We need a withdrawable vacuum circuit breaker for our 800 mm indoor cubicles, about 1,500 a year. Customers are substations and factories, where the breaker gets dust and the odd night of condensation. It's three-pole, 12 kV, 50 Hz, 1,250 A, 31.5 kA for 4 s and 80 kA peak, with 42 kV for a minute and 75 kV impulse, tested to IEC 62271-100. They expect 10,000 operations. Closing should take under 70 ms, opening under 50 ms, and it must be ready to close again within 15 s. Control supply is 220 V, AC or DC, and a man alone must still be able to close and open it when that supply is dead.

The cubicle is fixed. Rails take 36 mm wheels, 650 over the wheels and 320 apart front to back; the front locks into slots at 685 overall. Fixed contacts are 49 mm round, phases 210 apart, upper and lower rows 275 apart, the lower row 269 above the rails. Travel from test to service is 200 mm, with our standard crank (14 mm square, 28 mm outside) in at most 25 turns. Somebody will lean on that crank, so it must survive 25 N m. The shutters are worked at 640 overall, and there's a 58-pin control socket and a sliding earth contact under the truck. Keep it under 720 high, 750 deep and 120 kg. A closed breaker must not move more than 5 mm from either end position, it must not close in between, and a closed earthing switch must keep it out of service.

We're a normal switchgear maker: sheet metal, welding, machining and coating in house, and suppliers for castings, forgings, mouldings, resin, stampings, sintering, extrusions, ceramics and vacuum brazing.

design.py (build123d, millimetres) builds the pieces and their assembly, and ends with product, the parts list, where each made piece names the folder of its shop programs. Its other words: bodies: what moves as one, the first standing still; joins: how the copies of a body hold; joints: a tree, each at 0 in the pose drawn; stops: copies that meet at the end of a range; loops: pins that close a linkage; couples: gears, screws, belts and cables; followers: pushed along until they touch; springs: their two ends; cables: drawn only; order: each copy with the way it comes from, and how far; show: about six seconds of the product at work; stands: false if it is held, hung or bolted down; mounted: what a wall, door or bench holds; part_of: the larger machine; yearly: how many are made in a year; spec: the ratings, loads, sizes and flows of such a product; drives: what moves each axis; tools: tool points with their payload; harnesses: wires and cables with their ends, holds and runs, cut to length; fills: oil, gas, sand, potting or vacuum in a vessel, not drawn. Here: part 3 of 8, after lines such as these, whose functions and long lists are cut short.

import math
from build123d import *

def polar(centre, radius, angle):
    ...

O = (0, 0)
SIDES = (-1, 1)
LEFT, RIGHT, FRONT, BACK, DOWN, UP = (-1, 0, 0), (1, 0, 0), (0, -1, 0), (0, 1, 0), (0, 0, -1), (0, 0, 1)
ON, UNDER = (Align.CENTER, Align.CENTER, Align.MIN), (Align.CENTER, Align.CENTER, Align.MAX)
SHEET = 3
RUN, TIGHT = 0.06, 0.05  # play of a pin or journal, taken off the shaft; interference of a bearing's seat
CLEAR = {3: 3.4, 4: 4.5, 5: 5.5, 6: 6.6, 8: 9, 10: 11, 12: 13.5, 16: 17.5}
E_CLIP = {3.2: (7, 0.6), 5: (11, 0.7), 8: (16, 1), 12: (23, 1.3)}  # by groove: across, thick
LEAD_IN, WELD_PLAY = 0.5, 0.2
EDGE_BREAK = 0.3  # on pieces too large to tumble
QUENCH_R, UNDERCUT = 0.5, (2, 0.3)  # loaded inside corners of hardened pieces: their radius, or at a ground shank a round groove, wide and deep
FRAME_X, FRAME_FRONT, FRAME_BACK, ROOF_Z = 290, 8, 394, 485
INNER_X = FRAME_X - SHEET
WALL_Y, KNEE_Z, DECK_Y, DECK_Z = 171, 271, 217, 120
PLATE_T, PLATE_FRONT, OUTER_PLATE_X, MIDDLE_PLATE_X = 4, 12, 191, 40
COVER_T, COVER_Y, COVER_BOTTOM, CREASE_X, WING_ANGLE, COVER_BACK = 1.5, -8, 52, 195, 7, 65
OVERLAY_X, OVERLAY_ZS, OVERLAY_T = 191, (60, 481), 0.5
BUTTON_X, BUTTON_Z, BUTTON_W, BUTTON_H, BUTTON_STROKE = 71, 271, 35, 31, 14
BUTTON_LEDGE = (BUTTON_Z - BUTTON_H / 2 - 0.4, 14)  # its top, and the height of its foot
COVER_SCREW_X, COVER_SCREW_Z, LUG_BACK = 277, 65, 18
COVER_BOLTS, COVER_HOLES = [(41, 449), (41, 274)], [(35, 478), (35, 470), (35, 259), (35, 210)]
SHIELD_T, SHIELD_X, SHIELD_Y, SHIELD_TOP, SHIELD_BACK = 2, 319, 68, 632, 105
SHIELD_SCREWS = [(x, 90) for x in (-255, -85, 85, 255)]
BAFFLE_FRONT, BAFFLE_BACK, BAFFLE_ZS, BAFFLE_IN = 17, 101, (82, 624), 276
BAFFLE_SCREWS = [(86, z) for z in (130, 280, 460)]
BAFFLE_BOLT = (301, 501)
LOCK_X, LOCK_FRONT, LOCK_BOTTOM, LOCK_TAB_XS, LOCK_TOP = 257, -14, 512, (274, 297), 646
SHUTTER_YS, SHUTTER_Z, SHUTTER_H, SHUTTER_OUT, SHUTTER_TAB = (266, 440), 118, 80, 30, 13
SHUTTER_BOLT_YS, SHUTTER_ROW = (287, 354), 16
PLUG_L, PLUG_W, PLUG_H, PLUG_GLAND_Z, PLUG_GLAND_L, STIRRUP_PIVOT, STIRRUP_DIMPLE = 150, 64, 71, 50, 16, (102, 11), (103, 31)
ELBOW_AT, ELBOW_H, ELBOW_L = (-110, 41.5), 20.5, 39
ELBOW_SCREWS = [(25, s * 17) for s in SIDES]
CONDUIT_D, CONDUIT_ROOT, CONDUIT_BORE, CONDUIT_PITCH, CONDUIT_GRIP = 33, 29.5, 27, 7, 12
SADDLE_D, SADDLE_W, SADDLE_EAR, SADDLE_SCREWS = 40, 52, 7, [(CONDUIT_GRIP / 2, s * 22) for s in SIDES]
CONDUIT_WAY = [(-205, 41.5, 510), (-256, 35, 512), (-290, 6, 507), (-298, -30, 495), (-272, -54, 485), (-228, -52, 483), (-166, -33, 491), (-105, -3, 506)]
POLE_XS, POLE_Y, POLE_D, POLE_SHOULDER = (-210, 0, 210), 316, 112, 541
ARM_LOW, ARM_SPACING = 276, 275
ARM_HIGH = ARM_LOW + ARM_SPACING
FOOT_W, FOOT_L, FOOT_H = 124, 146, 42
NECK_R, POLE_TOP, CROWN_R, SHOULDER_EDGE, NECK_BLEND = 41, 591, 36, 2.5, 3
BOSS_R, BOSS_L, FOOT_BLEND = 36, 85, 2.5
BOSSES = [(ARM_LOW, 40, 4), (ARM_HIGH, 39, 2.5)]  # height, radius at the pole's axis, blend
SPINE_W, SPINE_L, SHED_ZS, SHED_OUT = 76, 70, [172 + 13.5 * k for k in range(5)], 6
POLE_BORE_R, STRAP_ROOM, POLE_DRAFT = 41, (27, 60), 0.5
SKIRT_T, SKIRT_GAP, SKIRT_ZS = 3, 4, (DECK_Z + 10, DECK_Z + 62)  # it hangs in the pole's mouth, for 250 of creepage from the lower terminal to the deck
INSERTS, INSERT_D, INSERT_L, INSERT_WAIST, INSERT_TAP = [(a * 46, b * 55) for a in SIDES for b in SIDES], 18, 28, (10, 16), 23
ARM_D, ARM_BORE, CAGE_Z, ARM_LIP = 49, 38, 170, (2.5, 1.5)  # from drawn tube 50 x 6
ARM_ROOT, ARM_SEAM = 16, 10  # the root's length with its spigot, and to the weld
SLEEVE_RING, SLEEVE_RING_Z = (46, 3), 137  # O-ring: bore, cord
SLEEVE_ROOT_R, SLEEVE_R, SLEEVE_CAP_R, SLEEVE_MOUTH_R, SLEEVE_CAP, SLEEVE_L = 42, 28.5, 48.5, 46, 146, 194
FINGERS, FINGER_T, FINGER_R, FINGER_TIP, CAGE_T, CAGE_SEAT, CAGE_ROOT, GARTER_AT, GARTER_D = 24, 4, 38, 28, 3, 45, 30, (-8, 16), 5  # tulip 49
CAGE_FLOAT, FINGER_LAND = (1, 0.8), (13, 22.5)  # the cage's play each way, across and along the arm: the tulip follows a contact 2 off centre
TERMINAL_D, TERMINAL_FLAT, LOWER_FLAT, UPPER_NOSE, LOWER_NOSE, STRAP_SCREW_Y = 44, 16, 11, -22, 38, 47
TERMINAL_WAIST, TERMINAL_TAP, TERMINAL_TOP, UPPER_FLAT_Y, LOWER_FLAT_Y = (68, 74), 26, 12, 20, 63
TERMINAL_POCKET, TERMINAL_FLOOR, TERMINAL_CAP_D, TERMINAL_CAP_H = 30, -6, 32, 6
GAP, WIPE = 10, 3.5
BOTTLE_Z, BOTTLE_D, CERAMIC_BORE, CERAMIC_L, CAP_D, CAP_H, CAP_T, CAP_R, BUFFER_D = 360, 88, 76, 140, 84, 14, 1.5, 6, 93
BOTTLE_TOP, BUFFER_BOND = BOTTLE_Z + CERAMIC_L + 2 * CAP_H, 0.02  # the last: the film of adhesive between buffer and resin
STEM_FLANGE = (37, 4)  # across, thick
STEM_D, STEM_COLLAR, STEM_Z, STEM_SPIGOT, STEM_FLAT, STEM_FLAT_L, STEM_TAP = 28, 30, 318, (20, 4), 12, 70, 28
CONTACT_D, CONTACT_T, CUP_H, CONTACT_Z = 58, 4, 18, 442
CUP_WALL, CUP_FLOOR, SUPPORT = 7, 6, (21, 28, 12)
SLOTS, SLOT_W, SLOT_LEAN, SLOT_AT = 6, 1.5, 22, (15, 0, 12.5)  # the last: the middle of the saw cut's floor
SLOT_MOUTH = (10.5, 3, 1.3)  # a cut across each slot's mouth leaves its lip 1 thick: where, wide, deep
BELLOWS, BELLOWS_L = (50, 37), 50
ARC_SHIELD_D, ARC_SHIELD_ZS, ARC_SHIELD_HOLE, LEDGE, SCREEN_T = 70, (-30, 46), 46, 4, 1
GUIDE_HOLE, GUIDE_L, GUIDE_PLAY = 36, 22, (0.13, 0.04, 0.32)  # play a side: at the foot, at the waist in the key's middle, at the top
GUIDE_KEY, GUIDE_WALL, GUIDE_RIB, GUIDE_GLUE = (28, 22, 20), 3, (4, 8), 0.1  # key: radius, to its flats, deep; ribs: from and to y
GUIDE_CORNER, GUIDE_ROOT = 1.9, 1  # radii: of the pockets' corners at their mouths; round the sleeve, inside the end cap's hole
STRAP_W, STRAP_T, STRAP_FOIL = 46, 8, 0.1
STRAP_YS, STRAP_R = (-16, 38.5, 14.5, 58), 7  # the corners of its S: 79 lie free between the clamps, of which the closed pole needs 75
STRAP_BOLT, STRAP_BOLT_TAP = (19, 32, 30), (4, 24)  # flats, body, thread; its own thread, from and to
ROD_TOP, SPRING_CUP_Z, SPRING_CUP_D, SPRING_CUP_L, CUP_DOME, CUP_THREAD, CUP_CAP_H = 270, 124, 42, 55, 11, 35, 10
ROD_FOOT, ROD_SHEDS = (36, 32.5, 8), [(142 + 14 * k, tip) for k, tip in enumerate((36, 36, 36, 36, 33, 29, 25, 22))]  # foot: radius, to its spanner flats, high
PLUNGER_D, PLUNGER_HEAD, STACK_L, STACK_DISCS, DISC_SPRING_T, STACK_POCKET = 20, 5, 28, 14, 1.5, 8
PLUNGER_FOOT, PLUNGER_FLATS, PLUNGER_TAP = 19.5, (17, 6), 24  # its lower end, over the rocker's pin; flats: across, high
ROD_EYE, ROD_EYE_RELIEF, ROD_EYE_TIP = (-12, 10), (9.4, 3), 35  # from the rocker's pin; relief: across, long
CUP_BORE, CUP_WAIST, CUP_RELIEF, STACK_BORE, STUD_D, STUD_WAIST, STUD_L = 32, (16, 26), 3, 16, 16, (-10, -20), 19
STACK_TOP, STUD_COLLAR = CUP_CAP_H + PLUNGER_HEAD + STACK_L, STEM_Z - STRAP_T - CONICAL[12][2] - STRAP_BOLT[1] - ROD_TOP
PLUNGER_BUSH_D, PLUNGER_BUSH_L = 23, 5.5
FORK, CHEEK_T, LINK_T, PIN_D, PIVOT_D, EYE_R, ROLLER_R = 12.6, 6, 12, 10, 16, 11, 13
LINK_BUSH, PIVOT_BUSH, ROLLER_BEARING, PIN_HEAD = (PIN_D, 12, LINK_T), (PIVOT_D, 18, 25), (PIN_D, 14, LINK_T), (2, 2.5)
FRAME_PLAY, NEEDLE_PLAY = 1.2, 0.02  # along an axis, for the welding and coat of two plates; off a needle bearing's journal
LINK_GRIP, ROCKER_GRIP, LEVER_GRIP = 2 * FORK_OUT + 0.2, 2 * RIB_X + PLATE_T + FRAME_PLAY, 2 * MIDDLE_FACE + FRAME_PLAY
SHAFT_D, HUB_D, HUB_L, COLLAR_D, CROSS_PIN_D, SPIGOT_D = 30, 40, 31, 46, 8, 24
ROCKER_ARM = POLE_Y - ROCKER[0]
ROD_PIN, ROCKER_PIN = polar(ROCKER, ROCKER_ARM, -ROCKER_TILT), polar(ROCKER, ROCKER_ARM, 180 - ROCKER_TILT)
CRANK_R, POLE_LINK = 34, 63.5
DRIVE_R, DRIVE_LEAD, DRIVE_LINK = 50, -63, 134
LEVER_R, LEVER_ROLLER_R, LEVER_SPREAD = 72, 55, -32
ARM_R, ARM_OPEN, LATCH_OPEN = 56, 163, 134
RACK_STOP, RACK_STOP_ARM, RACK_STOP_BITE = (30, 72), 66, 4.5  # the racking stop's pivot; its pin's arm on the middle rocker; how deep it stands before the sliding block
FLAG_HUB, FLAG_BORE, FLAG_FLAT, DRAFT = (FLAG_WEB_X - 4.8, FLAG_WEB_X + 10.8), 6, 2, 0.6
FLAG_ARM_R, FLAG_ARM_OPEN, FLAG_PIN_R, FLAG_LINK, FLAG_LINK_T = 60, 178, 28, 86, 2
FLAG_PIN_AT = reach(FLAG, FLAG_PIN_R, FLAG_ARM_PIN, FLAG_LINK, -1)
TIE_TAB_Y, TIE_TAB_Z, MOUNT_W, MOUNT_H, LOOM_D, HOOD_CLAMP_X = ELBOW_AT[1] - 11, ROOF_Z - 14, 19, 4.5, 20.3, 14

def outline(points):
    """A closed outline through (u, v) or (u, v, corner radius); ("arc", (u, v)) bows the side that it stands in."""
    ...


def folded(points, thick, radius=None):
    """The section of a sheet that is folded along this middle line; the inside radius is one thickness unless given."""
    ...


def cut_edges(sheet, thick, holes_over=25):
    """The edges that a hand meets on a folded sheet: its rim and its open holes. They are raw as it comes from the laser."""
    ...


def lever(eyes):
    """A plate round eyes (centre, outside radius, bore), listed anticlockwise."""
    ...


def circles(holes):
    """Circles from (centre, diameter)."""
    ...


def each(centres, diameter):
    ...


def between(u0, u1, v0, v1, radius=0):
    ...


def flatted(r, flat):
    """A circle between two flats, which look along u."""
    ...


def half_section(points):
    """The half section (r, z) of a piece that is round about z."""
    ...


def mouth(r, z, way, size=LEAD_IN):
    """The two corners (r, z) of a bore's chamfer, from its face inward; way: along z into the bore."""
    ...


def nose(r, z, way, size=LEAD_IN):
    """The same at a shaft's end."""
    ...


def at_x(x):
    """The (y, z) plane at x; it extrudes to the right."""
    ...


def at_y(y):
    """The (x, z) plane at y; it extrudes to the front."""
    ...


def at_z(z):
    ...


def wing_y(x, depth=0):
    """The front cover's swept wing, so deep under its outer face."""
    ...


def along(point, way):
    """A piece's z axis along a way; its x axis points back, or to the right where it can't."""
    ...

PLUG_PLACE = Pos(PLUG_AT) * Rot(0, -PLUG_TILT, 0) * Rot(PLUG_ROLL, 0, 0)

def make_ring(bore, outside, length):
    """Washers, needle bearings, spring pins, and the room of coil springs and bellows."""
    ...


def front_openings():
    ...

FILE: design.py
def make_front_cover(raw=False):
    h = COVER_T / 2
    x, lip_x = FRAME_X + h, CREASE_X - 5
    half = [(CREASE_X - h * math.tan(math.radians(WING_ANGLE / 2)), COVER_Y + h), (x, wing_y(x, h)), (x, COVER_BACK)]
    with BuildPart() as cover:
        extrude(at_z(COVER_BOTTOM) * folded([(-u, v) for u, v in half[::-1]] + half, COVER_T), ROOF_Z - COVER_BOTTOM)
        for z, inward in ((COVER_BOTTOM, 1), (ROOF_Z, -1)):  # lips between reliefs
            extrude(at_y(COVER_Y + COVER_T) * between(-lip_x - 2, lip_x + 2, z, z + inward * 4), COVER_T, mode=Mode.SUBTRACT)
            extrude(at_x(0) * folded([(COVER_Y + h, z + inward * 4), (COVER_Y + h, z + inward * h), (FRAME_FRONT, z + inward * h)], COVER_T), lip_x, both=True)
        extrude(at_y(COVER_Y + COVER_T) * front_openings(), COVER_T, mode=Mode.SUBTRACT)
        extrude(at_x(0) * circles(each(COVER_BOLTS, CLEAR[5]) + each(COVER_HOLES, 4)), x + h, both=True, mode=Mode.SUBTRACT)
        with Locations([Pos(s * COVER_SCREW_X, wing_y(COVER_SCREW_X), COVER_SCREW_Z) * Rot(0, 0, s * WING_ANGLE) * Rot(90, 0, 0) for s in SIDES]):
            Cylinder(CLEAR[5] / 2, 6, mode=Mode.SUBTRACT)
        if not raw:
            chamfer(cut_edges(cover, COVER_T), EDGE_BREAK)
    return cover.part


def make_button_guide():
    """Both buttons ride on it behind the cover, and so stay square to their openings."""
    h, (top, foot) = COVER_T / 2, BUTTON_LEDGE
    y = COVER_Y + COVER_T + h
    with BuildPart() as guide:  # TIG welded in short seams
        extrude(at_x(0) * folded([(y, top - foot), (y, top - h), (PLATE_FRONT - 1, top - h)], COVER_T), BUTTON_X + BUTTON_W / 2, both=True)
    return guide.part


def make_overlay():
    with BuildPart() as overlay:
        extrude(at_y(0) * between(-OVERLAY_X, OVERLAY_X, *OVERLAY_ZS, 3), OVERLAY_T)
        extrude(at_y(0) * front_openings(), OVERLAY_T, mode=Mode.SUBTRACT)
    return overlay.part


def make_top_shield(raw=False):
    h = SHIELD_T / 2
    with BuildPart() as shield:
        extrude(at_x(0) * folded([(SHIELD_BACK, SHIELD_TOP - h), (SHIELD_Y + h, SHIELD_TOP - h), (SHIELD_Y + h, ROOF_Z + h), (SHIELD_BACK, ROOF_Z + h)], SHIELD_T), SHIELD_X, both=True)
        for s in SIDES:  # the foot is only as wide as the roof
            extrude(at_z(ROOF_Z) * between(s * INNER_X, s * SHIELD_X, SHIELD_Y, SHIELD_BACK), 5, mode=Mode.SUBTRACT)
        extrude(at_z(ROOF_Z) * circles(each(SHIELD_SCREWS, CLEAR[5])), SHIELD_T, mode=Mode.SUBTRACT)
        extrude(at_y(SHIELD_Y + SHIELD_T) * circles(each([(s * BAFFLE_BOLT[0], BAFFLE_BOLT[1]) for s in SIDES], CLEAR[5])), SHIELD_T, mode=Mode.SUBTRACT)
        if not raw:
            chamfer(cut_edges(shield, SHIELD_T), EDGE_BREAK)
    return shield.part


def make_right_baffle(raw=False):
    h = SHIELD_T / 2
    angle = [(SHIELD_X - h, BAFFLE_FRONT), (SHIELD_X - h, SHIELD_Y - h), (FRAME_X + 5, SHIELD_Y - h)]
    with BuildPart() as baffle:
        extrude(at_z(BAFFLE_ZS[0]) * folded(angle, SHIELD_T), BAFFLE_ZS[1] - BAFFLE_ZS[0])
        extrude(at_y(SHIELD_Y) * between(BAFFLE_IN, FRAME_X + 5, ROOF_Z + 2, BAFFLE_ZS[1]), SHIELD_T)
        extrude(at_z(BAFFLE_ZS[0]) * folded([angle[2], (FRAME_X + h, SHIELD_Y - h), (FRAME_X + h, BAFFLE_BACK)], SHIELD_T), ROOF_Z - 2 - BAFFLE_ZS[0])
        extrude(at_x(FRAME_X) * circles(each(BAFFLE_SCREWS, CLEAR[5])), SHIELD_T, mode=Mode.SUBTRACT)
        extrude(at_y(SHIELD_Y) * circles([(BAFFLE_BOLT, CLEAR[5])]), SHIELD_T, mode=Mode.SUBTRACT)
        if not raw:
            chamfer(cut_edges(baffle, SHIELD_T), EDGE_BREAK)
    return baffle.part


def make_left_baffle(raw=False):
    right = make_right_baffle(raw)
    with BuildPart() as baffle:
        mirror(right, about=Plane.YZ)
    return baffle.part


def make_plug_lock_bracket():
    """In service position its tab works the cubicle's lock on the control plug."""
    h = SHIELD_T / 2
    x, top, back = LOCK_X + h, SHIELD_TOP - h, SHIELD_Y - 5
    with BuildPart() as bracket:
        extrude(at_x(LOCK_X) * outline([(LOCK_FRONT, LOCK_BOTTOM + 14), (LOCK_FRONT + 14, LOCK_BOTTOM), (back, LOCK_BOTTOM), (back, top - 4), (LOCK_FRONT, top - 4)]), SHIELD_T)
        extrude(at_z(LOCK_BOTTOM) * folded([(x, back), (x, SHIELD_Y - h), (BAFFLE_IN - 1, SHIELD_Y - h)], SHIELD_T), top - 7 - LOCK_BOTTOM)  # TIG welded in short seams
        extrude(at_y(back) * folded([(x, top - 4), (x, top), (LOCK_TAB_XS[1], top)], SHIELD_T), back - LOCK_FRONT)
        extrude(at_z(top - h) * between(LOCK_TAB_XS[0] - 2, LOCK_TAB_XS[1], LOCK_FRONT, LOCK_FRONT + 5), SHIELD_T, mode=Mode.SUBTRACT)
        extrude(at_x(LOCK_TAB_XS[0]) * folded([(LOCK_FRONT + 5, top), (LOCK_FRONT + h, top), (LOCK_FRONT + h, LOCK_TOP)], SHIELD_T), LOCK_TAB_XS[1] - LOCK_TAB_XS[0])
        fillet(bracket.edges().filter_by(Axis.Y).group_by(Axis.Z)[-1], 5)
    return bracket.part


def make_shutter_bracket():
    """It drives the shutters of an 800 mm cubicle, 640 over both."""
    h, (front, back) = SHEET / 2, SHUTTER_YS
    z = SHUTTER_H / 2 - h
    with BuildPart() as bracket:
        extrude(at_y(back) * folded([(SHUTTER_OUT, z), (h, z), (h, -z), (SHUTTER_OUT, -z)], SHEET), back - front)
        for s in SIDES:
            extrude(at_x(7) * folded([(back, s * z), (back + 5, s * z), (back + 5, s * (z + h + SHUTTER_TAB))], SHEET), SHUTTER_OUT - 7)
        tips = bracket.edges().filter_by(Axis.Y).group_by(Axis.Z)
        fillet(tips[0] + tips[-1], 7)
        extrude(at_x(0) * circles(each([(y, s * SHUTTER_ROW) for y in SHUTTER_BOLT_YS for s in SIDES], CLEAR[8])), SHEET, mode=Mode.SUBTRACT)
    return bracket.part


# Control plug

def saddle_half(lift):
    """Half a clamp round the conduit, whose axis is x; it looks up."""
    with BuildPart(mode=Mode.PRIVATE) as half:
        extrude(at_x(0) * circles([(O, SADDLE_D)]), CONDUIT_GRIP - 0.3)
        split(bisect_by=at_z(lift))
        extrude(at_z(lift) * between(0, CONDUIT_GRIP - 0.3, -SADDLE_W / 2, SADDLE_W / 2, 3), SADDLE_EAR - lift)
    return half.part


def conduit_seat(length):
    with BuildPart(mode=Mode.PRIVATE) as seat:
        extrude(at_x(0) * circles([(O, SADDLE_D)]), length)
        extrude(between(0, CONDUIT_GRIP, -SADDLE_D, SADDLE_D), SADDLE_D, mode=Mode.SUBTRACT)
        add(Rot(180, 0, 0) * saddle_half(0))
        extrude(circles(each(SADDLE_SCREWS, 4)), -SADDLE_EAR, mode=Mode.SUBTRACT)
    return seat.part


def make_conduit_saddle():
    with BuildPart() as saddle:
        add(saddle_half(1))
        extrude(at_x(0) * circles([(O, CONDUIT_D)]), CONDUIT_GRIP, mode=Mode.SUBTRACT)
        extrude(circles(each(SADDLE_SCREWS, CLEAR[4])), SADDLE_EAR, mode=Mode.SUBTRACT)
        extrude(at_z(SADDLE_EAR) * circles(each(SADDLE_SCREWS, 8.6)), SADDLE_D, mode=Mode.SUBTRACT)
    return saddle.part


def make_plug_hood():
    """x runs from the cable's end, the mouth lies on z = 0."""
    gland = (PLUG_W / 2, PLUG_GLAND_Z)
    with BuildPart() as hood:
        extrude(between(0, PLUG_L, 0, PLUG_W, 3), PLUG_H)
        fillet(hood.edges().group_by(Axis.Z)[-1], 2.5)
        extrude(at_x(0) * outline([O, (PLUG_W, 0), (PLUG_W, PLUG_H, 6), (0, PLUG_H, 6)]), PLUG_L, mode=Mode.INTERSECT)  # the blends along its back
        for y in (0.6, PLUG_W):  # the seam of the mouth's rim
            extrude(at_y(y) * between(0, PLUG_L, 14, 15.5), 0.6, mode=Mode.SUBTRACT)
        add(Pos(-PLUG_GLAND_L, *gland) * conduit_seat(PLUG_GLAND_L + 3))
        extrude(between(3, PLUG_L - 3, 3, PLUG_W - 3, 1), PLUG_H - 3, mode=Mode.SUBTRACT)
        extrude(at_x(0) * circles([((PLUG_W / 2, -5), 32)]), 3, mode=Mode.SUBTRACT)  # the socket's key
        extrude(at_x(-PLUG_GLAND_L) * circles([(gland, CONDUIT_D)]), CONDUIT_GRIP, mode=Mode.SUBTRACT)
        extrude(at_x(-PLUG_GLAND_L) * circles([(gland, CONDUIT_BORE)]), PLUG_GLAND_L + 4, mode=Mode.SUBTRACT)
        extrude(at_x(HOOD_CLAMP_X) * (between(1, PLUG_W - 1, PLUG_GLAND_Z - 14, PLUG_GLAND_Z + 14) - circles([(gland, LOOM_D)])), 3, both=True)  # the wires' clamp
        for y, way in ((0, FRONT), (PLUG_W, BACK)):  # the stirrup's studs
            with Locations(along((STIRRUP_PIVOT[0], y, STIRRUP_PIVOT[1]), way)):
                Cylinder(3, 3.6, align=ON)
                with Locations((0, 0, 3.6)):
                    Cylinder(5, 2, align=ON)
    return hood.part


def make_plug_insert():
    """58 sockets in six rows."""
    with BuildPart() as insert:
        extrude(at_z(4) * between(3, PLUG_L - 3, 3, PLUG_W - 3, 1), 18)
        sockets = [(PLUG_L / 2 + 13 * (k - 4.5), PLUG_W / 2 + 8.5 * (row - 2.5)) for row in range(6) for k in range(10) if row or 0 < k < 9]
        extrude(at_z(4) * circles(each(sockets, 3)), 14, mode=Mode.SUBTRACT)
    return insert.part


def make_plug_stirrup():
    cheek = [(147, 79, 4), (146, 72, 2), (58, 32, 14), (90, 15, 2), (78, 2, 3), (86, -16, 10), (118, -16, 16), (126, 2, 4), (184, 2, 4), (189, 97, 4)]
    with BuildPart() as stirrup:
        extrude(at_y(PLUG_W + 3.3) * outline(cheek), PLUG_W + 6.6)
        fillet(stirrup.faces().filter_by(Plane.XZ).edges(), 1)
        extrude(at_y(PLUG_W + 0.3) * outline([(50, -20), (210, -20), (210, 100), (150, PLUG_H + 2.5), (50, PLUG_H + 2.5)]), PLUG_W + 0.6, mode=Mode.SUBTRACT)
        extrude(at_y(PLUG_W + 4) * circles([(STIRRUP_PIVOT, 6.3)]), PLUG_W + 8, mode=Mode.SUBTRACT)
        extrude(at_y(PLUG_W + 4) * outline([(76, -4), (100, -10, 2), (101, -5, 2), (76, 0)]), PLUG_W + 8, mode=Mode.SUBTRACT)  # hooks on the socket's pins
        for y in (-3.3, PLUG_W + 3.3):
            extrude(at_y(y) * circles([(STIRRUP_DIMPLE, 6)]), 0.8, both=True, mode=Mode.SUBTRACT)
    return stirrup.part


def make_conduit_elbow():
    with BuildPart() as elbow:
        extrude(between(-22, 31, -24, 24, 5), 3)
        revolve(half_section([O, (19, 0), (19, ELBOW_H + 18.5, 16), (0, ELBOW_H + 18.5)]), Axis.Z)
        extrude(at_x(0) * circles([((0, ELBOW_H), 34)]), 16 - ELBOW_L)
        add(Pos(-ELBOW_L, 0, ELBOW_H) * conduit_seat(16))
        Cylinder(15, ELBOW_H + 8, align=ON, mode=Mode.SUBTRACT)
        extrude(at_x(-ELBOW_L) * circles([((0, ELBOW_H), CONDUIT_BORE)]), ELBOW_L, mode=Mode.SUBTRACT)
        extrude(at_x(-ELBOW_L) * circles([((0, ELBOW_H), CONDUIT_D)]), CONDUIT_GRIP, mode=Mode.SUBTRACT)
        extrude(circles(each(ELBOW_SCREWS, CLEAR[4])), 3, mode=Mode.SUBTRACT)
    return elbow.part


def conduit_path():
    start, way_in = Vector(ELBOW_AT[0] - ELBOW_L + CONDUIT_GRIP, ELBOW_AT[1], ROOF_Z + ELBOW_H), Vector(LEFT)
    end, way_out = (PLUG_PLACE * Pos(CONDUIT_GRIP - PLUG_GLAND_L, PLUG_W / 2, PLUG_GLAND_Z)).position, PLUG_PLACE.x_axis.direction
    free = [start + way_in * (CONDUIT_GRIP + 6), *CONDUIT_WAY, end - way_out * (CONDUIT_GRIP + 6)]
    with BuildLine(mode=Mode.PRIVATE) as path:
        Line(start, free[0])
        Spline(*free, tangents=(way_in, way_out))
        Line(free[-1], end)
    return path.wire()


def make_conduit():
    path = conduit_path()
    count = round(path.length / CONDUIT_PITCH)
    wave = [(0, CONDUIT_D), (0.5, CONDUIT_D), (0.75, CONDUIT_ROOT)]
    rings = [((k + part) / (count - 0.5), d) for k in range(count) for part, d in wave][:-1]
    planes = [Plane(path @ t, x_dir=(path % t).cross(Vector(UP)), z_dir=path % t) for t, _ in rings]
    outside = [Wire.make_circle(d / 2, plane) for (_, d), plane in zip(rings, planes)]
    inside = [Wire.make_circle(CONDUIT_BORE / 2, plane) for plane in planes[:-2:3] + planes[-1:]]
    skins = [Face.make_surface_from_curves(a.edge(), b.edge()) for wires in (outside, inside) for a, b in zip(wires, wires[1:])]
    with BuildPart() as conduit:
        add(Solid(Shell(skins + [Face(outside[k], [inside[k]]) for k in (0, -1)])).fix(), clean=False)
    return conduit.part


# Poles: z is the product's, about the pole's axis

def terminal_blank(tip, flat, flat_to, top=None):
    """Its axis is y; the contact's flat looks down. The waist keys it in the resin."""
    r, (near, far) = TERMINAL_D / 2, TERMINAL_WAIST
    with BuildPart(mode=Mode.PRIVATE) as blank:
        revolve(outline([(0, tip), (r, tip, 3), (r, near, 0.8), (r - 2, near), (r - 2, far), (r, far, 0.8), (r, BOSS_L, 0.8), (0, BOSS_L)]), Axis.Y)
        extrude(at_z(-flat) * between(-TERMINAL_D, TERMINAL_D, tip, flat_to), -TERMINAL_D, mode=Mode.SUBTRACT)
        if top:
            extrude(at_z(top) * between(-TERMINAL_D, TERMINAL_D, tip, flat_to), TERMINAL_D, mode=Mode.SUBTRACT)
    return blank.part


def make_upper_terminal():
    with BuildPart() as terminal:
        add(terminal_blank(UPPER_NOSE, TERMINAL_FLAT, UPPER_FLAT_Y, TERMINAL_TOP))
        extrude(at_y(BOSS_L) * circles([(O, 16)]), TERMINAL_TAP, mode=Mode.SUBTRACT)
        Hole(CLEAR[12] / 2)
        extrude(at_z(TERMINAL_FLOOR) * circles([(O, TERMINAL_POCKET)]), TERMINAL_D, mode=Mode.SUBTRACT)
        extrude(at_z(TERMINAL_TOP) * circles([(O, TERMINAL_CAP_D)]), -TERMINAL_CAP_H, mode=Mode.SUBTRACT)
    return terminal.part


def make_terminal_cap():
    """It keeps the resin out of the screw's head."""
    r = (TERMINAL_CAP_D + 0.08) / 2
    with BuildPart() as cap:
        revolve(half_section([O, (r, 0), (r, -TERMINAL_CAP_H, 0.5), (r - 1, -TERMINAL_CAP_H), (r - 1, -1), (0, -1)]), Axis.Z)
    return cap.part


def make_lower_terminal():
    with BuildPart() as terminal:
        add(terminal_blank(LOWER_NOSE, LOWER_FLAT, LOWER_FLAT_Y))
        extrude(at_y(BOSS_L) * circles([(O, 16)]), TERMINAL_TAP, mode=Mode.SUBTRACT)
        extrude(at_z(-LOWER_FLAT) * circles([((0, STRAP_SCREW_Y), 10)]), 20, mode=Mode.SUBTRACT)
    return terminal.part


def insert_section():
    r, (low, high) = INSERT_D / 2, INSERT_WAIST
    return half_section([O, (r, 0), (r, low), (r - 1.5, low), (r - 1.5, high), (r, high), *nose(r, INSERT_L, -1, 2)[::-1], (0, INSERT_L)])


def make_pole_insert():
    with BuildPart() as insert:
        revolve(insert_section(), Axis.Z)
        Cylinder(5, INSERT_TAP, align=ON, mode=Mode.SUBTRACT)
    return insert.part


def pole_mouth(out):
    """The room of the rod and strap at the deck, wider by so much."""
    wide, deep = STRAP_ROOM
    with BuildSketch(mode=Mode.PRIVATE) as room:
        Circle(POLE_BORE_R + out)
        add(between(-wide - out, wide + out, 0, deep + out, 3 + out))
        fillet(room.vertices().filter_by_position(Axis.Y, 1, POLE_BORE_R), 12 - out)
    return room.sketch


def pole_core():
    """The room of rod, strap and stem guide. Over the lower terminal it stays in front of that one's nose, so that the core draws out downward."""
    (r, flat, deep), lean = GUIDE_KEY, math.tan(math.radians(POLE_DRAFT))
    roof, over_nose = BOTTLE_Z - deep, ARM_LOW + TERMINAL_D / 2
    step = [(LOWER_NOSE, ARM_LOW), (POLE_D, ARM_LOW), (POLE_D, roof), (LOWER_NOSE - (roof - over_nose) * lean, roof), (LOWER_NOSE, over_nose)]
    with BuildPart(mode=Mode.PRIVATE) as core:
        revolve(half_section([(0, DECK_Z), (POLE_BORE_R, DECK_Z), (POLE_BORE_R - 2, roof, 8), (0, roof)]), Axis.Z)
        extrude(at_z(DECK_Z) * between(-26.5, 26.5, 0, LOWER_NOSE + 5, 3), STEM_Z + GAP + 3 - DECK_Z, taper=POLE_DRAFT)
        extrude(at_x(0) * outline(step), POLE_D, both=True, mode=Mode.SUBTRACT)
        extrude(at_z(DECK_Z) * between(-STRAP_ROOM[0], STRAP_ROOM[0], 0, STRAP_ROOM[1], 3), ARM_LOW - DECK_Z, taper=POLE_DRAFT)
        extrude(at_z(roof) * flatted(r + GUIDE_GLUE, flat + GUIDE_GLUE), deep, taper=1)
    return core.part

def make_pole_body():
    r, face, foot_top, bond = POLE_D / 2, BOSS_L - 1, DECK_Z + FOOT_H, BUFFER_D / 2 + BUFFER_BOND
    with BuildPart() as pole:
        extrude(at_z(DECK_Z) * between(-FOOT_W / 2, FOOT_W / 2, -FOOT_L / 2, FOOT_L / 2, 6), FOOT_H)
        fillet(pole.edges().group_by(Axis.Z)[-1], 3)
        revolve(half_section([(0, foot_top), (r, foot_top), (r, POLE_SHOULDER, SHOULDER_EDGE), (NECK_R, POLE_SHOULDER, NECK_BLEND), (NECK_R, POLE_TOP, CROWN_R), (0, POLE_TOP)]), Axis.Z)
        fillet(pole.edges().filter_by(GeomType.CIRCLE).group_by(SortBy.RADIUS)[-1].sort_by(Axis.Z)[0], FOOT_BLEND)
        for z, root, blend in BOSSES:
            boss = [O, (root, 0), (root - 1.5, 64.5), (BOSS_R, 67), *nose(BOSS_R, face, -1, 1.5)[::-1], (0, face)]
            revolve(Pos(0, 0, z) * Rot(0, 90, 0) * outline(boss), Axis((0, 0, z), BACK))
            fillet(pole.edges(Select.NEW), blend)
        extrude(at_z(foot_top) * between(-SPINE_W / 2, SPINE_W / 2, 0, SPINE_L, 10), SHED_ZS[-1] - foot_top)
        extrude(at_z(SHED_ZS[-1]) * between(-SPINE_W / 2, SPINE_W / 2, 0, SPINE_L - 4, 8), ARM_LOW - SHED_ZS[-1])
        for z in SHED_ZS:
            extrude(at_z(z) * between(-SPINE_W / 2 - 2, SPINE_W / 2 + 2, 20, SPINE_L + SHED_OUT, 8), 2, both=True, taper=20)
        # the room of the rod and strap, and of what is cast in
        extrude(at_z(DECK_Z) * pole_mouth(SKIRT_T + SKIRT_GAP), SKIRT_ZS[1] - DECK_Z, taper=POLE_DRAFT, mode=Mode.SUBTRACT)
        extrude(at_z(SKIRT_ZS[1]) * Rot(0, 180, 0) * pole_mouth(SKIRT_T), SKIRT_ZS[1] - SKIRT_ZS[0], taper=POLE_DRAFT)
        add(pole_core(), mode=Mode.SUBTRACT)
        room = [(0, BOTTLE_Z), (CAP_D / 2, BOTTLE_Z, CAP_R), (CAP_D / 2, BOTTLE_Z + CAP_R), (bond, BOTTLE_Z + CAP_R),
                (bond, BOTTLE_TOP - CAP_R), (CAP_D / 2, BOTTLE_TOP - CAP_R), (CAP_D / 2, BOTTLE_TOP, CAP_R), (STEM_D / 2, BOTTLE_TOP), (STEM_D / 2, ARM_HIGH - TERMINAL_FLAT), (0, ARM_HIGH - TERMINAL_FLAT)]
        revolve(half_section(room), Axis.Z, mode=Mode.SUBTRACT)
        add(Pos(0, 0, ARM_HIGH) * terminal_blank(UPPER_NOSE, TERMINAL_FLAT, UPPER_FLAT_Y, TERMINAL_TOP), mode=Mode.SUBTRACT)
        add(Pos(0, 0, ARM_LOW) * terminal_blank(LOWER_NOSE, LOWER_FLAT, LOWER_FLAT_Y), mode=Mode.SUBTRACT)
        for x, y in INSERTS:
            revolve(Pos(x, y, DECK_Z) * insert_section(), Axis((x, y, 0), UP), mode=Mode.SUBTRACT)
    return pole.part


def contact_arm(end):
    """z runs back from the terminal's face; end: the corners (r, z) beyond the cage's seat."""
    r, bore, seat, ring = ARM_D / 2, ARM_BORE / 2, CAGE_Z - CAGE_T / 2 - CAGE_FLOAT[1], SLEEVE_RING[0] / 2
    groove = [(r, SLEEVE_RING_Z - 2), (ring, SLEEVE_RING_Z - 2), (ring, SLEEVE_RING_Z + 2), (r, SLEEVE_RING_Z + 2)]
    with BuildPart() as arm:
        revolve(half_section([(bore, ARM_SEAM), (r, ARM_SEAM), *groove, (r, seat), (CAGE_SEAT / 2 - CAGE_FLOAT[0], seat), *end, (bore, end[-1][1])]), Axis.Z)
    return arm.part


def make_contact_arm():
    """Its lip is rolled over behind the tulip's cage, and leaves that loose."""
    r, z, (out, thick) = CAGE_SEAT / 2 - CAGE_FLOAT[0], CAGE_Z + CAGE_T / 2 + CAGE_FLOAT[1], ARM_LIP
    return contact_arm([(r, z), (r + out, z), (r + out, z + thick, 0.8)])


def make_arm_root():
    """It is bolted to the terminal. Its spigot centres the arm's tube, and backs the seam, which an electron beam welds through the whole wall."""
    r, spigot, hole = ARM_D / 2, (ARM_BORE - RUN) / 2, CLEAR[16] / 2
    with BuildPart() as root:
        revolve(half_section([(hole, 0), (r, 0, 1), (r, ARM_SEAM), (spigot, ARM_SEAM), *nose(spigot, ARM_ROOT, -1)[::-1], (hole, ARM_ROOT)]), Axis.Z)
    return root.part


def make_arm_sleeve():
    bore = ARM_D / 2 + 0.1
    with BuildPart() as sleeve:
        revolve(half_section([(BOSS_R + 0.6, -17), (SLEEVE_ROOT_R, -17, 1.5), (SLEEVE_ROOT_R, 10, 7), (SLEEVE_R, 16, 4), (SLEEVE_R, SLEEVE_CAP - 9, 2), (SLEEVE_R + 4, SLEEVE_CAP - 7, 2), (SLEEVE_R + 4.5, SLEEVE_CAP - 1, 1.5),
                              (SLEEVE_CAP_R, SLEEVE_CAP + 1, 7), (SLEEVE_MOUTH_R, SLEEVE_L, 3), (SLEEVE_MOUTH_R - 3.5, SLEEVE_L), (SLEEVE_MOUTH_R - 4, CAGE_Z - 15.2, 2), (bore + 0.8, CAGE_Z - 15.2),
                              (bore, 0), (BOSS_R - 3, 0), (BOSS_R - 3, -1), (BOSS_R + 0.3, -1)]), Axis.Z)
    return sleeve.part


def make_tulip_finger():
    """Tulip 49: x is the radius, z = 0 the cage's middle. The heel bears on the arm, the nose on the fixed contact."""
    r, notch, (near, far) = ARM_D / 2, CAGE_T / 2 + 0.4, FINGER_LAND
    tip = [(FINGER_R, FINGER_TIP, 2), (r + 3.5, FINGER_TIP, 1), (r - 0.5, far, 4), (r - 0.5, near, 4), (r + 3, 9, 2)]
    heel = [(r + 3, -3), (r, -8, 4), (r, -12, 4), (r + 1, -15, 1), (FINGER_R, -15, 2)]
    with BuildPart() as finger:
        extrude(at_y(0) * outline([*tip, (r + 3, notch), (CAGE_ROOT, notch), (CAGE_ROOT, -notch), (r + 3, -notch), *heel]), FINGER_T / 2, both=True)
        extrude(at_y(0) * circles(each([(FINGER_R, z) for z in GARTER_AT], GARTER_D + 0.1)), FINGER_T, both=True, mode=Mode.SUBTRACT)
    return finger.part


def make_tulip_cage():
    with BuildPart() as cage:
        with BuildSketch():
            Circle(FINGER_R - 2)
            Circle((CAGE_SEAT + 0.1) / 2, mode=Mode.SUBTRACT)
            with PolarLocations(CAGE_ROOT + 5, FINGERS):
                Rectangle(10, FINGER_T + 0.2, mode=Mode.SUBTRACT)
        extrude(amount=CAGE_T / 2, both=True)
    return cage.part


def make_garter_spring():
    with BuildPart() as spring:
        Torus(FINGER_R, GARTER_D / 2)
    return spring.part


# Vacuum interrupter

def make_ceramic_envelope():
    """The arc shield is brazed to the ledge in its middle."""
    r, bore, middle, ledge = BOTTLE_D / 2, CERAMIC_BORE / 2, CERAMIC_L / 2, (ARC_SHIELD_D + RUN) / 2
    half = [(ledge, middle - LEDGE, 2), (bore, middle - LEDGE - bore + ledge, 1), *mouth(bore, 0, 1)[::-1], *nose(r, 0, 1)]
    with BuildPart() as envelope:
        revolve(half_section(half + [(x, CERAMIC_L - z, *corner) for x, z, *corner in half[::-1]]), Axis.Z)
    return envelope.part


def drawn_cup(hole, across, high, thick, radius):
    with BuildPart() as cup:
        revolve(Plane.XZ * folded([(hole / 2, thick / 2), ((across - thick) / 2, thick / 2), ((across - thick) / 2, high)], thick, radius - thick), Axis.Z)
    return cup.part


def make_upper_end_cap():
    return drawn_cup(STEM_D + RUN, CAP_D, CAP_H, CAP_T, CAP_R)


def make_lower_end_cap():
    return drawn_cup(GUIDE_HOLE, CAP_D, CAP_H, CAP_T, CAP_R)


def make_bellows_shield():
    return drawn_cup(STEM_D + RUN, CONTACT_D, 18, SCREEN_T, 4)


def make_bellows():
    return make_ring(BELLOWS[1], BELLOWS[0], BELLOWS_L)


def make_arc_shield():
    """A drawn cup, open downward; z = 0 is the middle of the envelope, on whose ledge its step bears."""
    low, high = ARC_SHIELD_ZS
    r, step = ARC_SHIELD_D / 2, -LEDGE - SCREEN_T * math.tan(math.radians(22.5))
    outside = [(r + 2, low), (r + 2, -LEDGE - 2, 2 + SCREEN_T), (r, -LEDGE, 2), (r, high, 9), (ARC_SHIELD_HOLE / 2, high)]
    inside = [(r + 2 - SCREEN_T, low), (r + 2 - SCREEN_T, step - 2, 2), (r - SCREEN_T, step, 2 + SCREEN_T), (r - SCREEN_T, high - SCREEN_T, 9 - SCREEN_T), (ARC_SHIELD_HOLE / 2, high - SCREEN_T)]
    with BuildPart() as shield:
        revolve(half_section(outside + inside[::-1]), Axis.Z)
    return shield.part


def stem(length, shoulder):
    """Tapped M12 at z = 0. A cap or shield is brazed against the shoulder, a contact cup on the spigot."""
    r, collar, spigot, top = STEM_D / 2, STEM_COLLAR / 2, (STEM_SPIGOT[0] - RUN) / 2, length + STEM_SPIGOT[1]
    rim, back = STEM_FLANGE[0] / 2, shoulder + STEM_FLANGE[1]
    flange = [(r, shoulder), (rim, shoulder), (rim, back, 2), (collar, back, 1)]
    with BuildPart() as bar:
        revolve(half_section([O, *nose(r, 0, 1), *flange, (collar, length), (spigot, length), *nose(spigot, top, -1)[::-1], (0, top)]), Axis.Z)
        Cylinder(6, STEM_TAP, align=ON, mode=Mode.SUBTRACT)
    return bar.part


def make_fixed_stem():
    return stem(ARM_HIGH - TERMINAL_FLAT - (CONTACT_Z + GAP + CONTACT_T + CUP_H), ARM_HIGH - TERMINAL_FLAT - BOTTLE_TOP + CAP_T)


def make_moving_stem():
    blank = stem(CONTACT_Z - CONTACT_T - CUP_H - STEM_Z, BOTTLE_Z + CAP_T + BELLOWS_L + SCREEN_T - STEM_Z)
    with BuildPart() as bar:
        add(blank)
        for s in SIDES:  # the guide holds them against turning, so that the bellows is never twisted
            extrude(between(s * STEM_FLAT, s * STEM_D, -STEM_D, STEM_D), STEM_FLAT_L, mode=Mode.SUBTRACT)
    return bar.part


def make_contact_cup():
    """Slanted slots, each overlapping the next, lead all of the current round, for an axial magnetic field."""
    r, hole, seat = CONTACT_D / 2, STEM_SPIGOT[0] / 2, (SUPPORT[1] + WELD_PLAY) / 2
    with BuildPart() as cup:
        revolve(half_section([(hole, 0), (r, 0, 3), (r, CUP_H), (r - CUP_WALL, CUP_H), (r - CUP_WALL, CUP_FLOOR, 1), (seat, CUP_FLOOR), (seat, CUP_FLOOR - 1), (hole, CUP_FLOOR - 1)]), Axis.Z)
        with Locations([Rot(0, 0, 360 * k / SLOTS) * Pos(SLOT_AT) * Rot(SLOT_LEAN, 0, 0) for k in range(SLOTS)]):
            Box(r, 2 * CONTACT_D, SLOT_W, align=(Align.MIN, Align.CENTER, Align.CENTER), mode=Mode.SUBTRACT)
        with Locations([Rot(0, 0, 360 * k / SLOTS) * Pos(SLOT_AT[0], SLOT_MOUTH[0], CUP_H) for k in range(SLOTS)]):
            Box(r, *SLOT_MOUTH[1:], align=(Align.MIN, Align.CENTER, Align.MAX), mode=Mode.SUBTRACT)
    return cup.part


def make_contact_support():
    """It carries the contact force past the slotted cup, and hardly any current."""
    ring = make_ring(*SUPPORT)
    with BuildPart() as support:
        add(ring)
        chamfer(support.edges().filter_by(GeomType.CIRCLE).group_by(SortBy.RADIUS)[-1], 0.4)
        extrude(at_x(0) * circles([((0, SUPPORT[2] / 2), 3)]), SUPPORT[1], mode=Mode.SUBTRACT)  # vent
    return support.part


def make_contact_disc():
    """The contact face lies on z = 0. Its slits go on from the cup's slots, and break eddy currents."""
    r, spigot = CONTACT_D / 2, CONTACT_D / 2 - CUP_WALL - 0.1
    with BuildPart() as disc:
        revolve(half_section([O, (r, 0, 2), (r, CONTACT_T), (spigot, CONTACT_T), (spigot, CONTACT_T + 1), (0, CONTACT_T + 1)]), Axis.Z)
        with BuildSketch():
            with PolarLocations(r, SLOTS, 180 / SLOTS):
                SlotOverall(26, 2)
        extrude(amount=CONTACT_T + 1, mode=Mode.SUBTRACT)
    return disc.part


def make_silicone_buffer():
    """It covers the envelope and both brazed seams."""
    length, seam = BOTTLE_TOP - BOTTLE_Z - 2 * CAP_R, CAP_H - CAP_R
    half = [*nose(BOTTLE_D / 2, seam, 1)[::-1], (CAP_D / 2, seam), (CAP_D / 2, 0), (BUFFER_D / 2, 0)]
    with BuildPart() as buffer:
        revolve(half_section(half + [(r, length - z) for r, z in half[::-1]]), Axis.Z)
    return buffer.part


def stem_section(play):
    return flatted(STEM_D / 2 + play, STEM_FLAT + play)


def guide_bore(half):
    """The lower (0) or upper (1) half of the guide's bore, which meet at its waist."""
    levels = list(zip((-GUIDE_KEY[2], -GUIDE_KEY[2] / 2, GUIDE_L), GUIDE_PLAY))
    with BuildPart(mode=Mode.PRIVATE) as bore:
        loft([at_z(z) * stem_section(play) for z, play in levels[half:half + 2]])
    return bore.part


def guide_pocket_sections(z):
    r, flat, deep = GUIDE_KEY
    lean, (near, far) = (z + deep) * math.tan(math.radians(1)), GUIDE_RIB
    r, flat, sleeve, inner, corner = r - GUIDE_WALL - lean, flat - GUIDE_WALL - lean, STEM_D / 2 + GUIDE_WALL + lean, STEM_FLAT + GUIDE_WALL + lean, GUIDE_CORNER - lean
    with BuildSketch(mode=Mode.PRIVATE) as arch:
        add(flatted(r, flat))
        Circle(sleeve, mode=Mode.SUBTRACT)
        add(between(-r, r, far + lean, 2 * r), mode=Mode.INTERSECT)
        fillet(arch.vertices(), corner)
    return at_z(z) * arch.sketch, at_z(z) * between(inner, flat, lean - near, near - lean, corner)


def guide_pockets():
    """They core the key out from below, between its wall, its sleeve and its ribs."""
    pockets = []
    for ends in zip(guide_pocket_sections(-GUIDE_KEY[2]), guide_pocket_sections(-GUIDE_WALL)):
        with BuildPart(mode=Mode.PRIVATE) as pocket:
            loft(ends, ruled=True)
            fillet(pocket.edges().group_by(Axis.Z)[-1], GUIDE_WALL / 2)
        pockets += [pocket.part, Rot(0, 0, 180) * pocket.part]
    return pockets


def make_stem_guide():
    """Its key is glued between two flats in the pole's resin. Ribs lead from the edges of the stem's flats to these, and take the torque with which strap bolt and rod are tightened."""
    (r, flat, deep), seat = GUIDE_KEY, GUIDE_HOLE / 2 - 0.05
    with BuildPart() as guide:
        extrude(at_z(-deep) * flatted(r, flat), deep, taper=1)
        fillet(guide.edges().group_by(Axis.Z)[-1], 1.5 * GUIDE_WALL)
        extrude(stem_section(2.9), GUIDE_L, taper=1)
        fillet(guide.faces().filter_by(Plane.XY).sort_by(Axis.Z)[1].inner_wires()[0].edges(), GUIDE_ROOT)
        with BuildSketch():  # they centre it in the end cap
            with PolarLocations(seat - 1.25, 6, 30):
                Rectangle(2.5, 1.8)
        extrude(amount=6, taper=1)
        for room in (guide_bore(0), guide_bore(1), *guide_pockets()):
            add(room, mode=Mode.SUBTRACT)
    return guide.part


def make_flexible_strap():
    """Copper foils of 0.1, welded solid at both ends; z = 0 is the moving stem's end."""
    high, low = -STRAP_T / 2, ARM_LOW - LOWER_FLAT - STEM_Z - STRAP_T / 2
    with BuildPart() as strap:
        extrude(at_x(0) * folded(list(zip(STRAP_YS, (high, high, low, low))), STRAP_T, STRAP_R), STRAP_W / 2, both=True)
        extrude(circles([(O, CLEAR[12]), ((0, STRAP_SCREW_Y), CLEAR[10])]), low - STRAP_T, mode=Mode.SUBTRACT)
    return strap.part


def make_strap_bolt():
    """It clamps the strap to the moving stem while a socket can still reach it; the rod's stud is then screwed into its body."""
    (flats, body, length), (start, end) = STRAP_BOLT, STRAP_BOLT_TAP
    with BuildPart() as bolt:
        with BuildSketch():
            RegularPolygon(flats / 2, 6, major_radius=False)
        extrude(amount=body)
        revolve(half_section([(0, body), (6, body), *nose(6, body + length, -1, 1)[::-1], (0, body + length)]), Axis.Z)
        Cylinder(6, end, align=ON, mode=Mode.SUBTRACT)
        Cylinder(6.25, start, align=ON, mode=Mode.SUBTRACT)
    return bolt.part


# Insulating rod with its contact spring

def stud_root():
    r, (high, low) = STUD_D / 2, STUD_WAIST
    return [(r + 3, 0), (r + 3, high + 3, 2), (r - 2, high - 2), (r - 2, low + 2), (r, low), (r, -30, 5), (0, -30)]


def make_rod_stud():
    tip = STUD_COLLAR + STUD_L
    with BuildPart() as stud:
        revolve(half_section([(0, tip), *nose(6, tip, -1, 1), (6, STUD_COLLAR), (STUD_D / 2 + 3, STUD_COLLAR)] + stud_root()[1:]), Axis.Z)
    return stud.part


def cup_skin():
    r, top, (low, high) = SPRING_CUP_D / 2, SPRING_CUP_L, CUP_WAIST
    return [(r, 0), (r, low), (r - 1.5, low + 2), (r - 1.5, high - 2), (r, high), (r, top, CUP_DOME), (0, top)]


def make_spring_cup():
    r, relief = CUP_THREAD / 2, CUP_CAP_H - CUP_RELIEF
    thread = [(r + 0.25, CUP_CAP_H), (r + 0.25, relief), (r, relief), (r, 0)]
    with BuildPart() as cup:
        revolve(half_section(cup_skin() + [(0, STACK_TOP + STACK_POCKET), (STACK_BORE / 2, STACK_TOP + STACK_POCKET), (STACK_BORE / 2, STACK_TOP), (CUP_BORE / 2, STACK_TOP), (CUP_BORE / 2, CUP_CAP_H)] + thread), Axis.Z)
    return cup.part


def make_insulating_rod():
    """Its foot covers the earthed cup down to the rim, and has flats by which the rod is screwed in."""
    (r, flat, high), cup_top = ROD_FOOT, SPRING_CUP_Z + SPRING_CUP_L
    skin = [(0, SPRING_CUP_Z), (r, SPRING_CUP_Z, 1.5), (r, SPRING_CUP_Z + high - 1, 1.5), (27, SPRING_CUP_Z + high)]
    for z, tip in ROD_SHEDS:
        root, above = 27 if z < cup_top + 10 else 15, 27 if z < cup_top else 15
        skin += [(root, z - 3.5), (tip - 2, z - 2), ("arc", (tip, z)), (tip - 2, z + 2), (above, z + 3.5)]
    with BuildPart() as rod:
        revolve(half_section(skin + [(15, ROD_TOP, 1), (0, ROD_TOP)]), Axis.Z)
        for s in SIDES:
            extrude(at_z(SPRING_CUP_Z) * between(s * flat, s * 2 * r, -r, r), high, mode=Mode.SUBTRACT)
        revolve(Pos(0, 0, SPRING_CUP_Z) * half_section([O] + cup_skin()), Axis.Z, mode=Mode.SUBTRACT)
        revolve(Pos(0, 0, ROD_TOP) * half_section([O] + stud_root()), Axis.Z, mode=Mode.SUBTRACT)
    return rod.part


def make_cup_cap():
    with BuildPart() as cap:
        Cylinder(CUP_THREAD / 2, CUP_CAP_H, align=ON)
        Hole(PLUNGER_D / 2)
        chamfer(cap.edges().filter_by(GeomType.CIRCLE), LEAD_IN)
        extrude(circles(each([(s * 13.5, 0) for s in SIDES], 3)), 4, mode=Mode.SUBTRACT)  # for a pin spanner
    return cap.part


def make_rod_plunger():
    """Its origin is the rocker's pin. Turned by its flats on the rod eye's thread, it sets the pole's gap and wipe by 1.5 each way; a nut locks it."""
    r, head, (flats, high) = (PLUNGER_D - RUN) / 2, SPRING_CUP_Z + CUP_CAP_H - ROD_PIN[1], PLUNGER_FLATS
    top = head + PLUNGER_HEAD + STACK_L + 2
    with BuildPart() as plunger:
        revolve(half_section([(0, PLUNGER_FOOT), *nose(r, PLUNGER_FOOT, 1, 1), (r, head), (15.9, head), (15.9, head + PLUNGER_HEAD), (7.95, head + PLUNGER_HEAD), (7.95, top, 1), (0, top)]), Axis.Z)
        for s in SIDES:
            extrude(at_z(PLUNGER_FOOT) * between(s * flats / 2, s * flats, -flats, flats), high, mode=Mode.SUBTRACT)
        extrude(at_z(PLUNGER_FOOT) * circles([(O, 12)]), PLUNGER_TAP, mode=Mode.SUBTRACT)
    return plunger.part


def make_rod_eye():
    """Its origin is the rocker's pin."""
    r, (low, shoulder), (neck, relief) = PLUNGER_D / 2, ROD_EYE, ROD_EYE_RELIEF
    shank = [(neck / 2, shoulder), (neck / 2, shoulder + relief), (6, shoulder + relief), *nose(6, ROD_EYE_TIP, -1, 1)[::-1], (0, ROD_EYE_TIP)]
    with BuildPart() as eye:
        revolve(half_section([(0, low), *nose(r, low, 1, 1), (r, shoulder), *shank]), Axis.Z)
        for s in SIDES:
            extrude(at_z(low) * between(s * LINK_T / 2, s * PLUNGER_D, -PLUNGER_D, PLUNGER_D), shoulder - low, mode=Mode.SUBTRACT)
        with BuildSketch(at_x(0)):
            SlotOverall(PIN_D + 1, PIN_D)
        extrude(amount=LINK_T, both=True, mode=Mode.SUBTRACT)
    return eye.part


def make_contact_spring():
    """Disc springs of 31.5 in series: 2.1 kN as the contacts touch, 3.1 kN closed. The air's pressure on the bellows adds 0.15."""
    step, thick = STACK_L / STACK_DISCS, DISC_SPRING_T
    inner, outer = [], []
    for k in range(0, STACK_DISCS, 2):
        z = k * step
        outer += [(15.75, z), (15.75, z + thick), (8.6, z + step), (15.75, z + 2 * step - thick)]
        inner += [(15.3, z), (8.15, z + step - thick), (8.15, z + step + thick)]
    with BuildPart() as stack:
        revolve(half_section(outer + [(15.75, STACK_L), (15.3, STACK_L)] + inner[::-1]), Axis.Z)
    return stack.part


def make_plunger_bush():
    seat = (PLUNGER_BUSH_D + TIGHT) / 2
    with BuildPart() as bush:
        revolve(half_section([(PLUNGER_D / 2, -PLUNGER_BUSH_L), (seat, -PLUNGER_BUSH_L), (seat, 0), (15, 0), (15, 1.5), (PLUNGER_D / 2, 1.5)]), Axis.Z)
    return bush.part


# Linkage: each plate lies about x = 0 with its arm along y

def flat_lever(eyes, thick):
    with BuildPart() as plate:
        extrude(at_x(0) * lever(eyes), thick / 2, both=True)
    return plate.part


def make_rocker_cheek():
    """It is dished beside the rod's pin, under the rod eye's nut."""
    dish = [(ROCKER_ARM, EYE_R), (ROCKER_ARM, 2 * EYE_R), (ROCKER_ARM - 40, 2 * EYE_R), (ROCKER_ARM - 15, EYE_R, 10)]
    with BuildPart() as cheek:
        for s in SIDES:
            extrude(at_x(0) * lever([(O, 21, SPIGOT_D), ((s * ROCKER_ARM, 0), EYE_R, PIN_D)]), CHEEK_T / 2, both=True)
        extrude(at_x(0) * outline(dish), CHEEK_T, both=True, mode=Mode.SUBTRACT)
        extrude(at_x(0) * circles([((-RACK_STOP_ARM, 0), PIN_D)]), CHEEK_T, both=True, mode=Mode.SUBTRACT)
    return cheek.part


def make_crank_cheek():
    return flat_lever([(O, 27, HUB_D), ((CRANK_R, 0), EYE_R, PIN_D)], CHEEK_T)


def make_drive_cheek():
    return flat_lever([(O, 27, HUB_D), (polar(O, DRIVE_R, DRIVE_LEAD), EYE_R, PIN_D), ((CRANK_R, 0), EYE_R, PIN_D)], CHEEK_T)


def make_arm_cheek():
    return flat_lever([(O, 27, HUB_D), ((ARM_R, 0), EYE_R, PIN_D)], CHEEK_T)


def make_lever_cheek():
    return flat_lever([(O, 18, SPIGOT_D), (polar(O, LEVER_ROLLER_R, LEVER_SPREAD), EYE_R, PIN_D), ((LEVER_R, 0), EYE_R, PIN_D)], CHEEK_T)


def link(length):
    return flat_lever([((y, 0), 10.5, LINK_BUSH[1]) for y in (0, length)], LINK_T)


def make_pole_link():
    return link(POLE_LINK)


def make_drive_link():
    return link(DRIVE_LINK)


def make_flag_arm():
    return flat_lever([(O, 17, SPIGOT_D), ((FLAG_ARM_R, 0), 6, 4)], SHEET)


def make_flag_link():
    return flat_lever([(O, 5, 5.2), ((FLAG_LINK, 0), 5, 5.2)], FLAG_LINK_T)


def flatted_bore(play):
    """It sits on the flat of the auxiliary switch's shaft."""
    r, flat = FLAG_BORE / 2 + play, FLAG_FLAT + play
    y = math.sqrt(r**2 - flat**2)
    return outline([(-y, flat), ("arc", (0, -r)), (y, flat)])


def switch_lever_blank():
    with BuildPart(mode=Mode.PRIVATE) as blank:
        extrude(at_x(0) * lever([(O, 8, 0), (polar(O, FLAG_PIN_R, FLAG_PIN_AT), 6, 4)]), SHEET)
    return blank.part


def make_switch_lever():
    """It turns the auxiliary switch, whose shaft only carries the position flag."""
    with BuildPart() as arm:
        add(switch_lever_blank())
        extrude(at_x(0) * flatted_bore(RUN / 2), SHEET, mode=Mode.SUBTRACT)
    return arm.part


def hub_section(bore, seat, collar, length):
    """(x, r) of a hub whose collar parts two cheeks."""
    spigot = (seat - WELD_PLAY) / 2
    half = [(collar / 2, FORK / 2), (spigot, FORK / 2), *nose(spigot, length / 2, -1)[::-1], *mouth(bore / 2, length / 2, -1)]
    return outline([(x, r) for r, x in half] + [(-x, r) for r, x in half[::-1]])


def make_crank_hub():
    with BuildPart() as hub:
        revolve(hub_section(SHAFT_D, HUB_D, COLLAR_D, HUB_L), Axis.X)
        Hole(CROSS_PIN_D / 2)
    return hub.part


def make_rocker_hub():
    with BuildPart() as hub:
        revolve(hub_section(PIVOT_BUSH[1], SPIGOT_D, SPIGOT_D + 6, PIVOT_BUSH[2]), Axis.X)
    return hub.part


def make_lever_hub():
    with BuildPart() as hub:
        revolve(hub_section(PIVOT_BUSH[1], SPIGOT_D, SPIGOT_D + 6, 2 * MIDDLE_PLATE_X - PLATE_T - FRAME_PLAY), Axis.X)
    return hub.part


def headed_pin(d, grip, groove, play=RUN):
    """The head stands on z = 0; an E-clip sits beyond the grip."""
    r, clip, head, high = (d - play) / 2, grip + E_CLIP[groove][1] + 0.05, d / 2 + PIN_HEAD[0], PIN_HEAD[1]
    with BuildPart() as pin:
        revolve(half_section([(0, high), *nose(head, high, -1), (head, 0), (r, 0), (r, -grip), (groove / 2, -grip), (groove / 2, -clip), (r, -clip), *nose(r, -clip - 2, 1)[::-1], (0, -clip - 2)]), Axis.Z)
    return pin.part


def make_link_pin():
    return headed_pin(PIN_D, LINK_GRIP, 8)


def make_roller_pin():
    return headed_pin(PIN_D, LINK_GRIP, 8, NEEDLE_PLAY)


def pivot_pin(grip):
    blank, (wide, deep) = headed_pin(PIVOT_D, grip, 12), UNDERCUT
    with BuildPart() as pin:
        add(blank)
        revolve(Plane.XZ * between(PIVOT_D / 2 - deep, PIVOT_D, -wide, 0, wide / 2), Axis.Z, mode=Mode.SUBTRACT)
    return pin.part


def make_rocker_pivot():
    return pivot_pin(ROCKER_GRIP)


def make_lever_pivot():
    return pivot_pin(LEVER_GRIP)
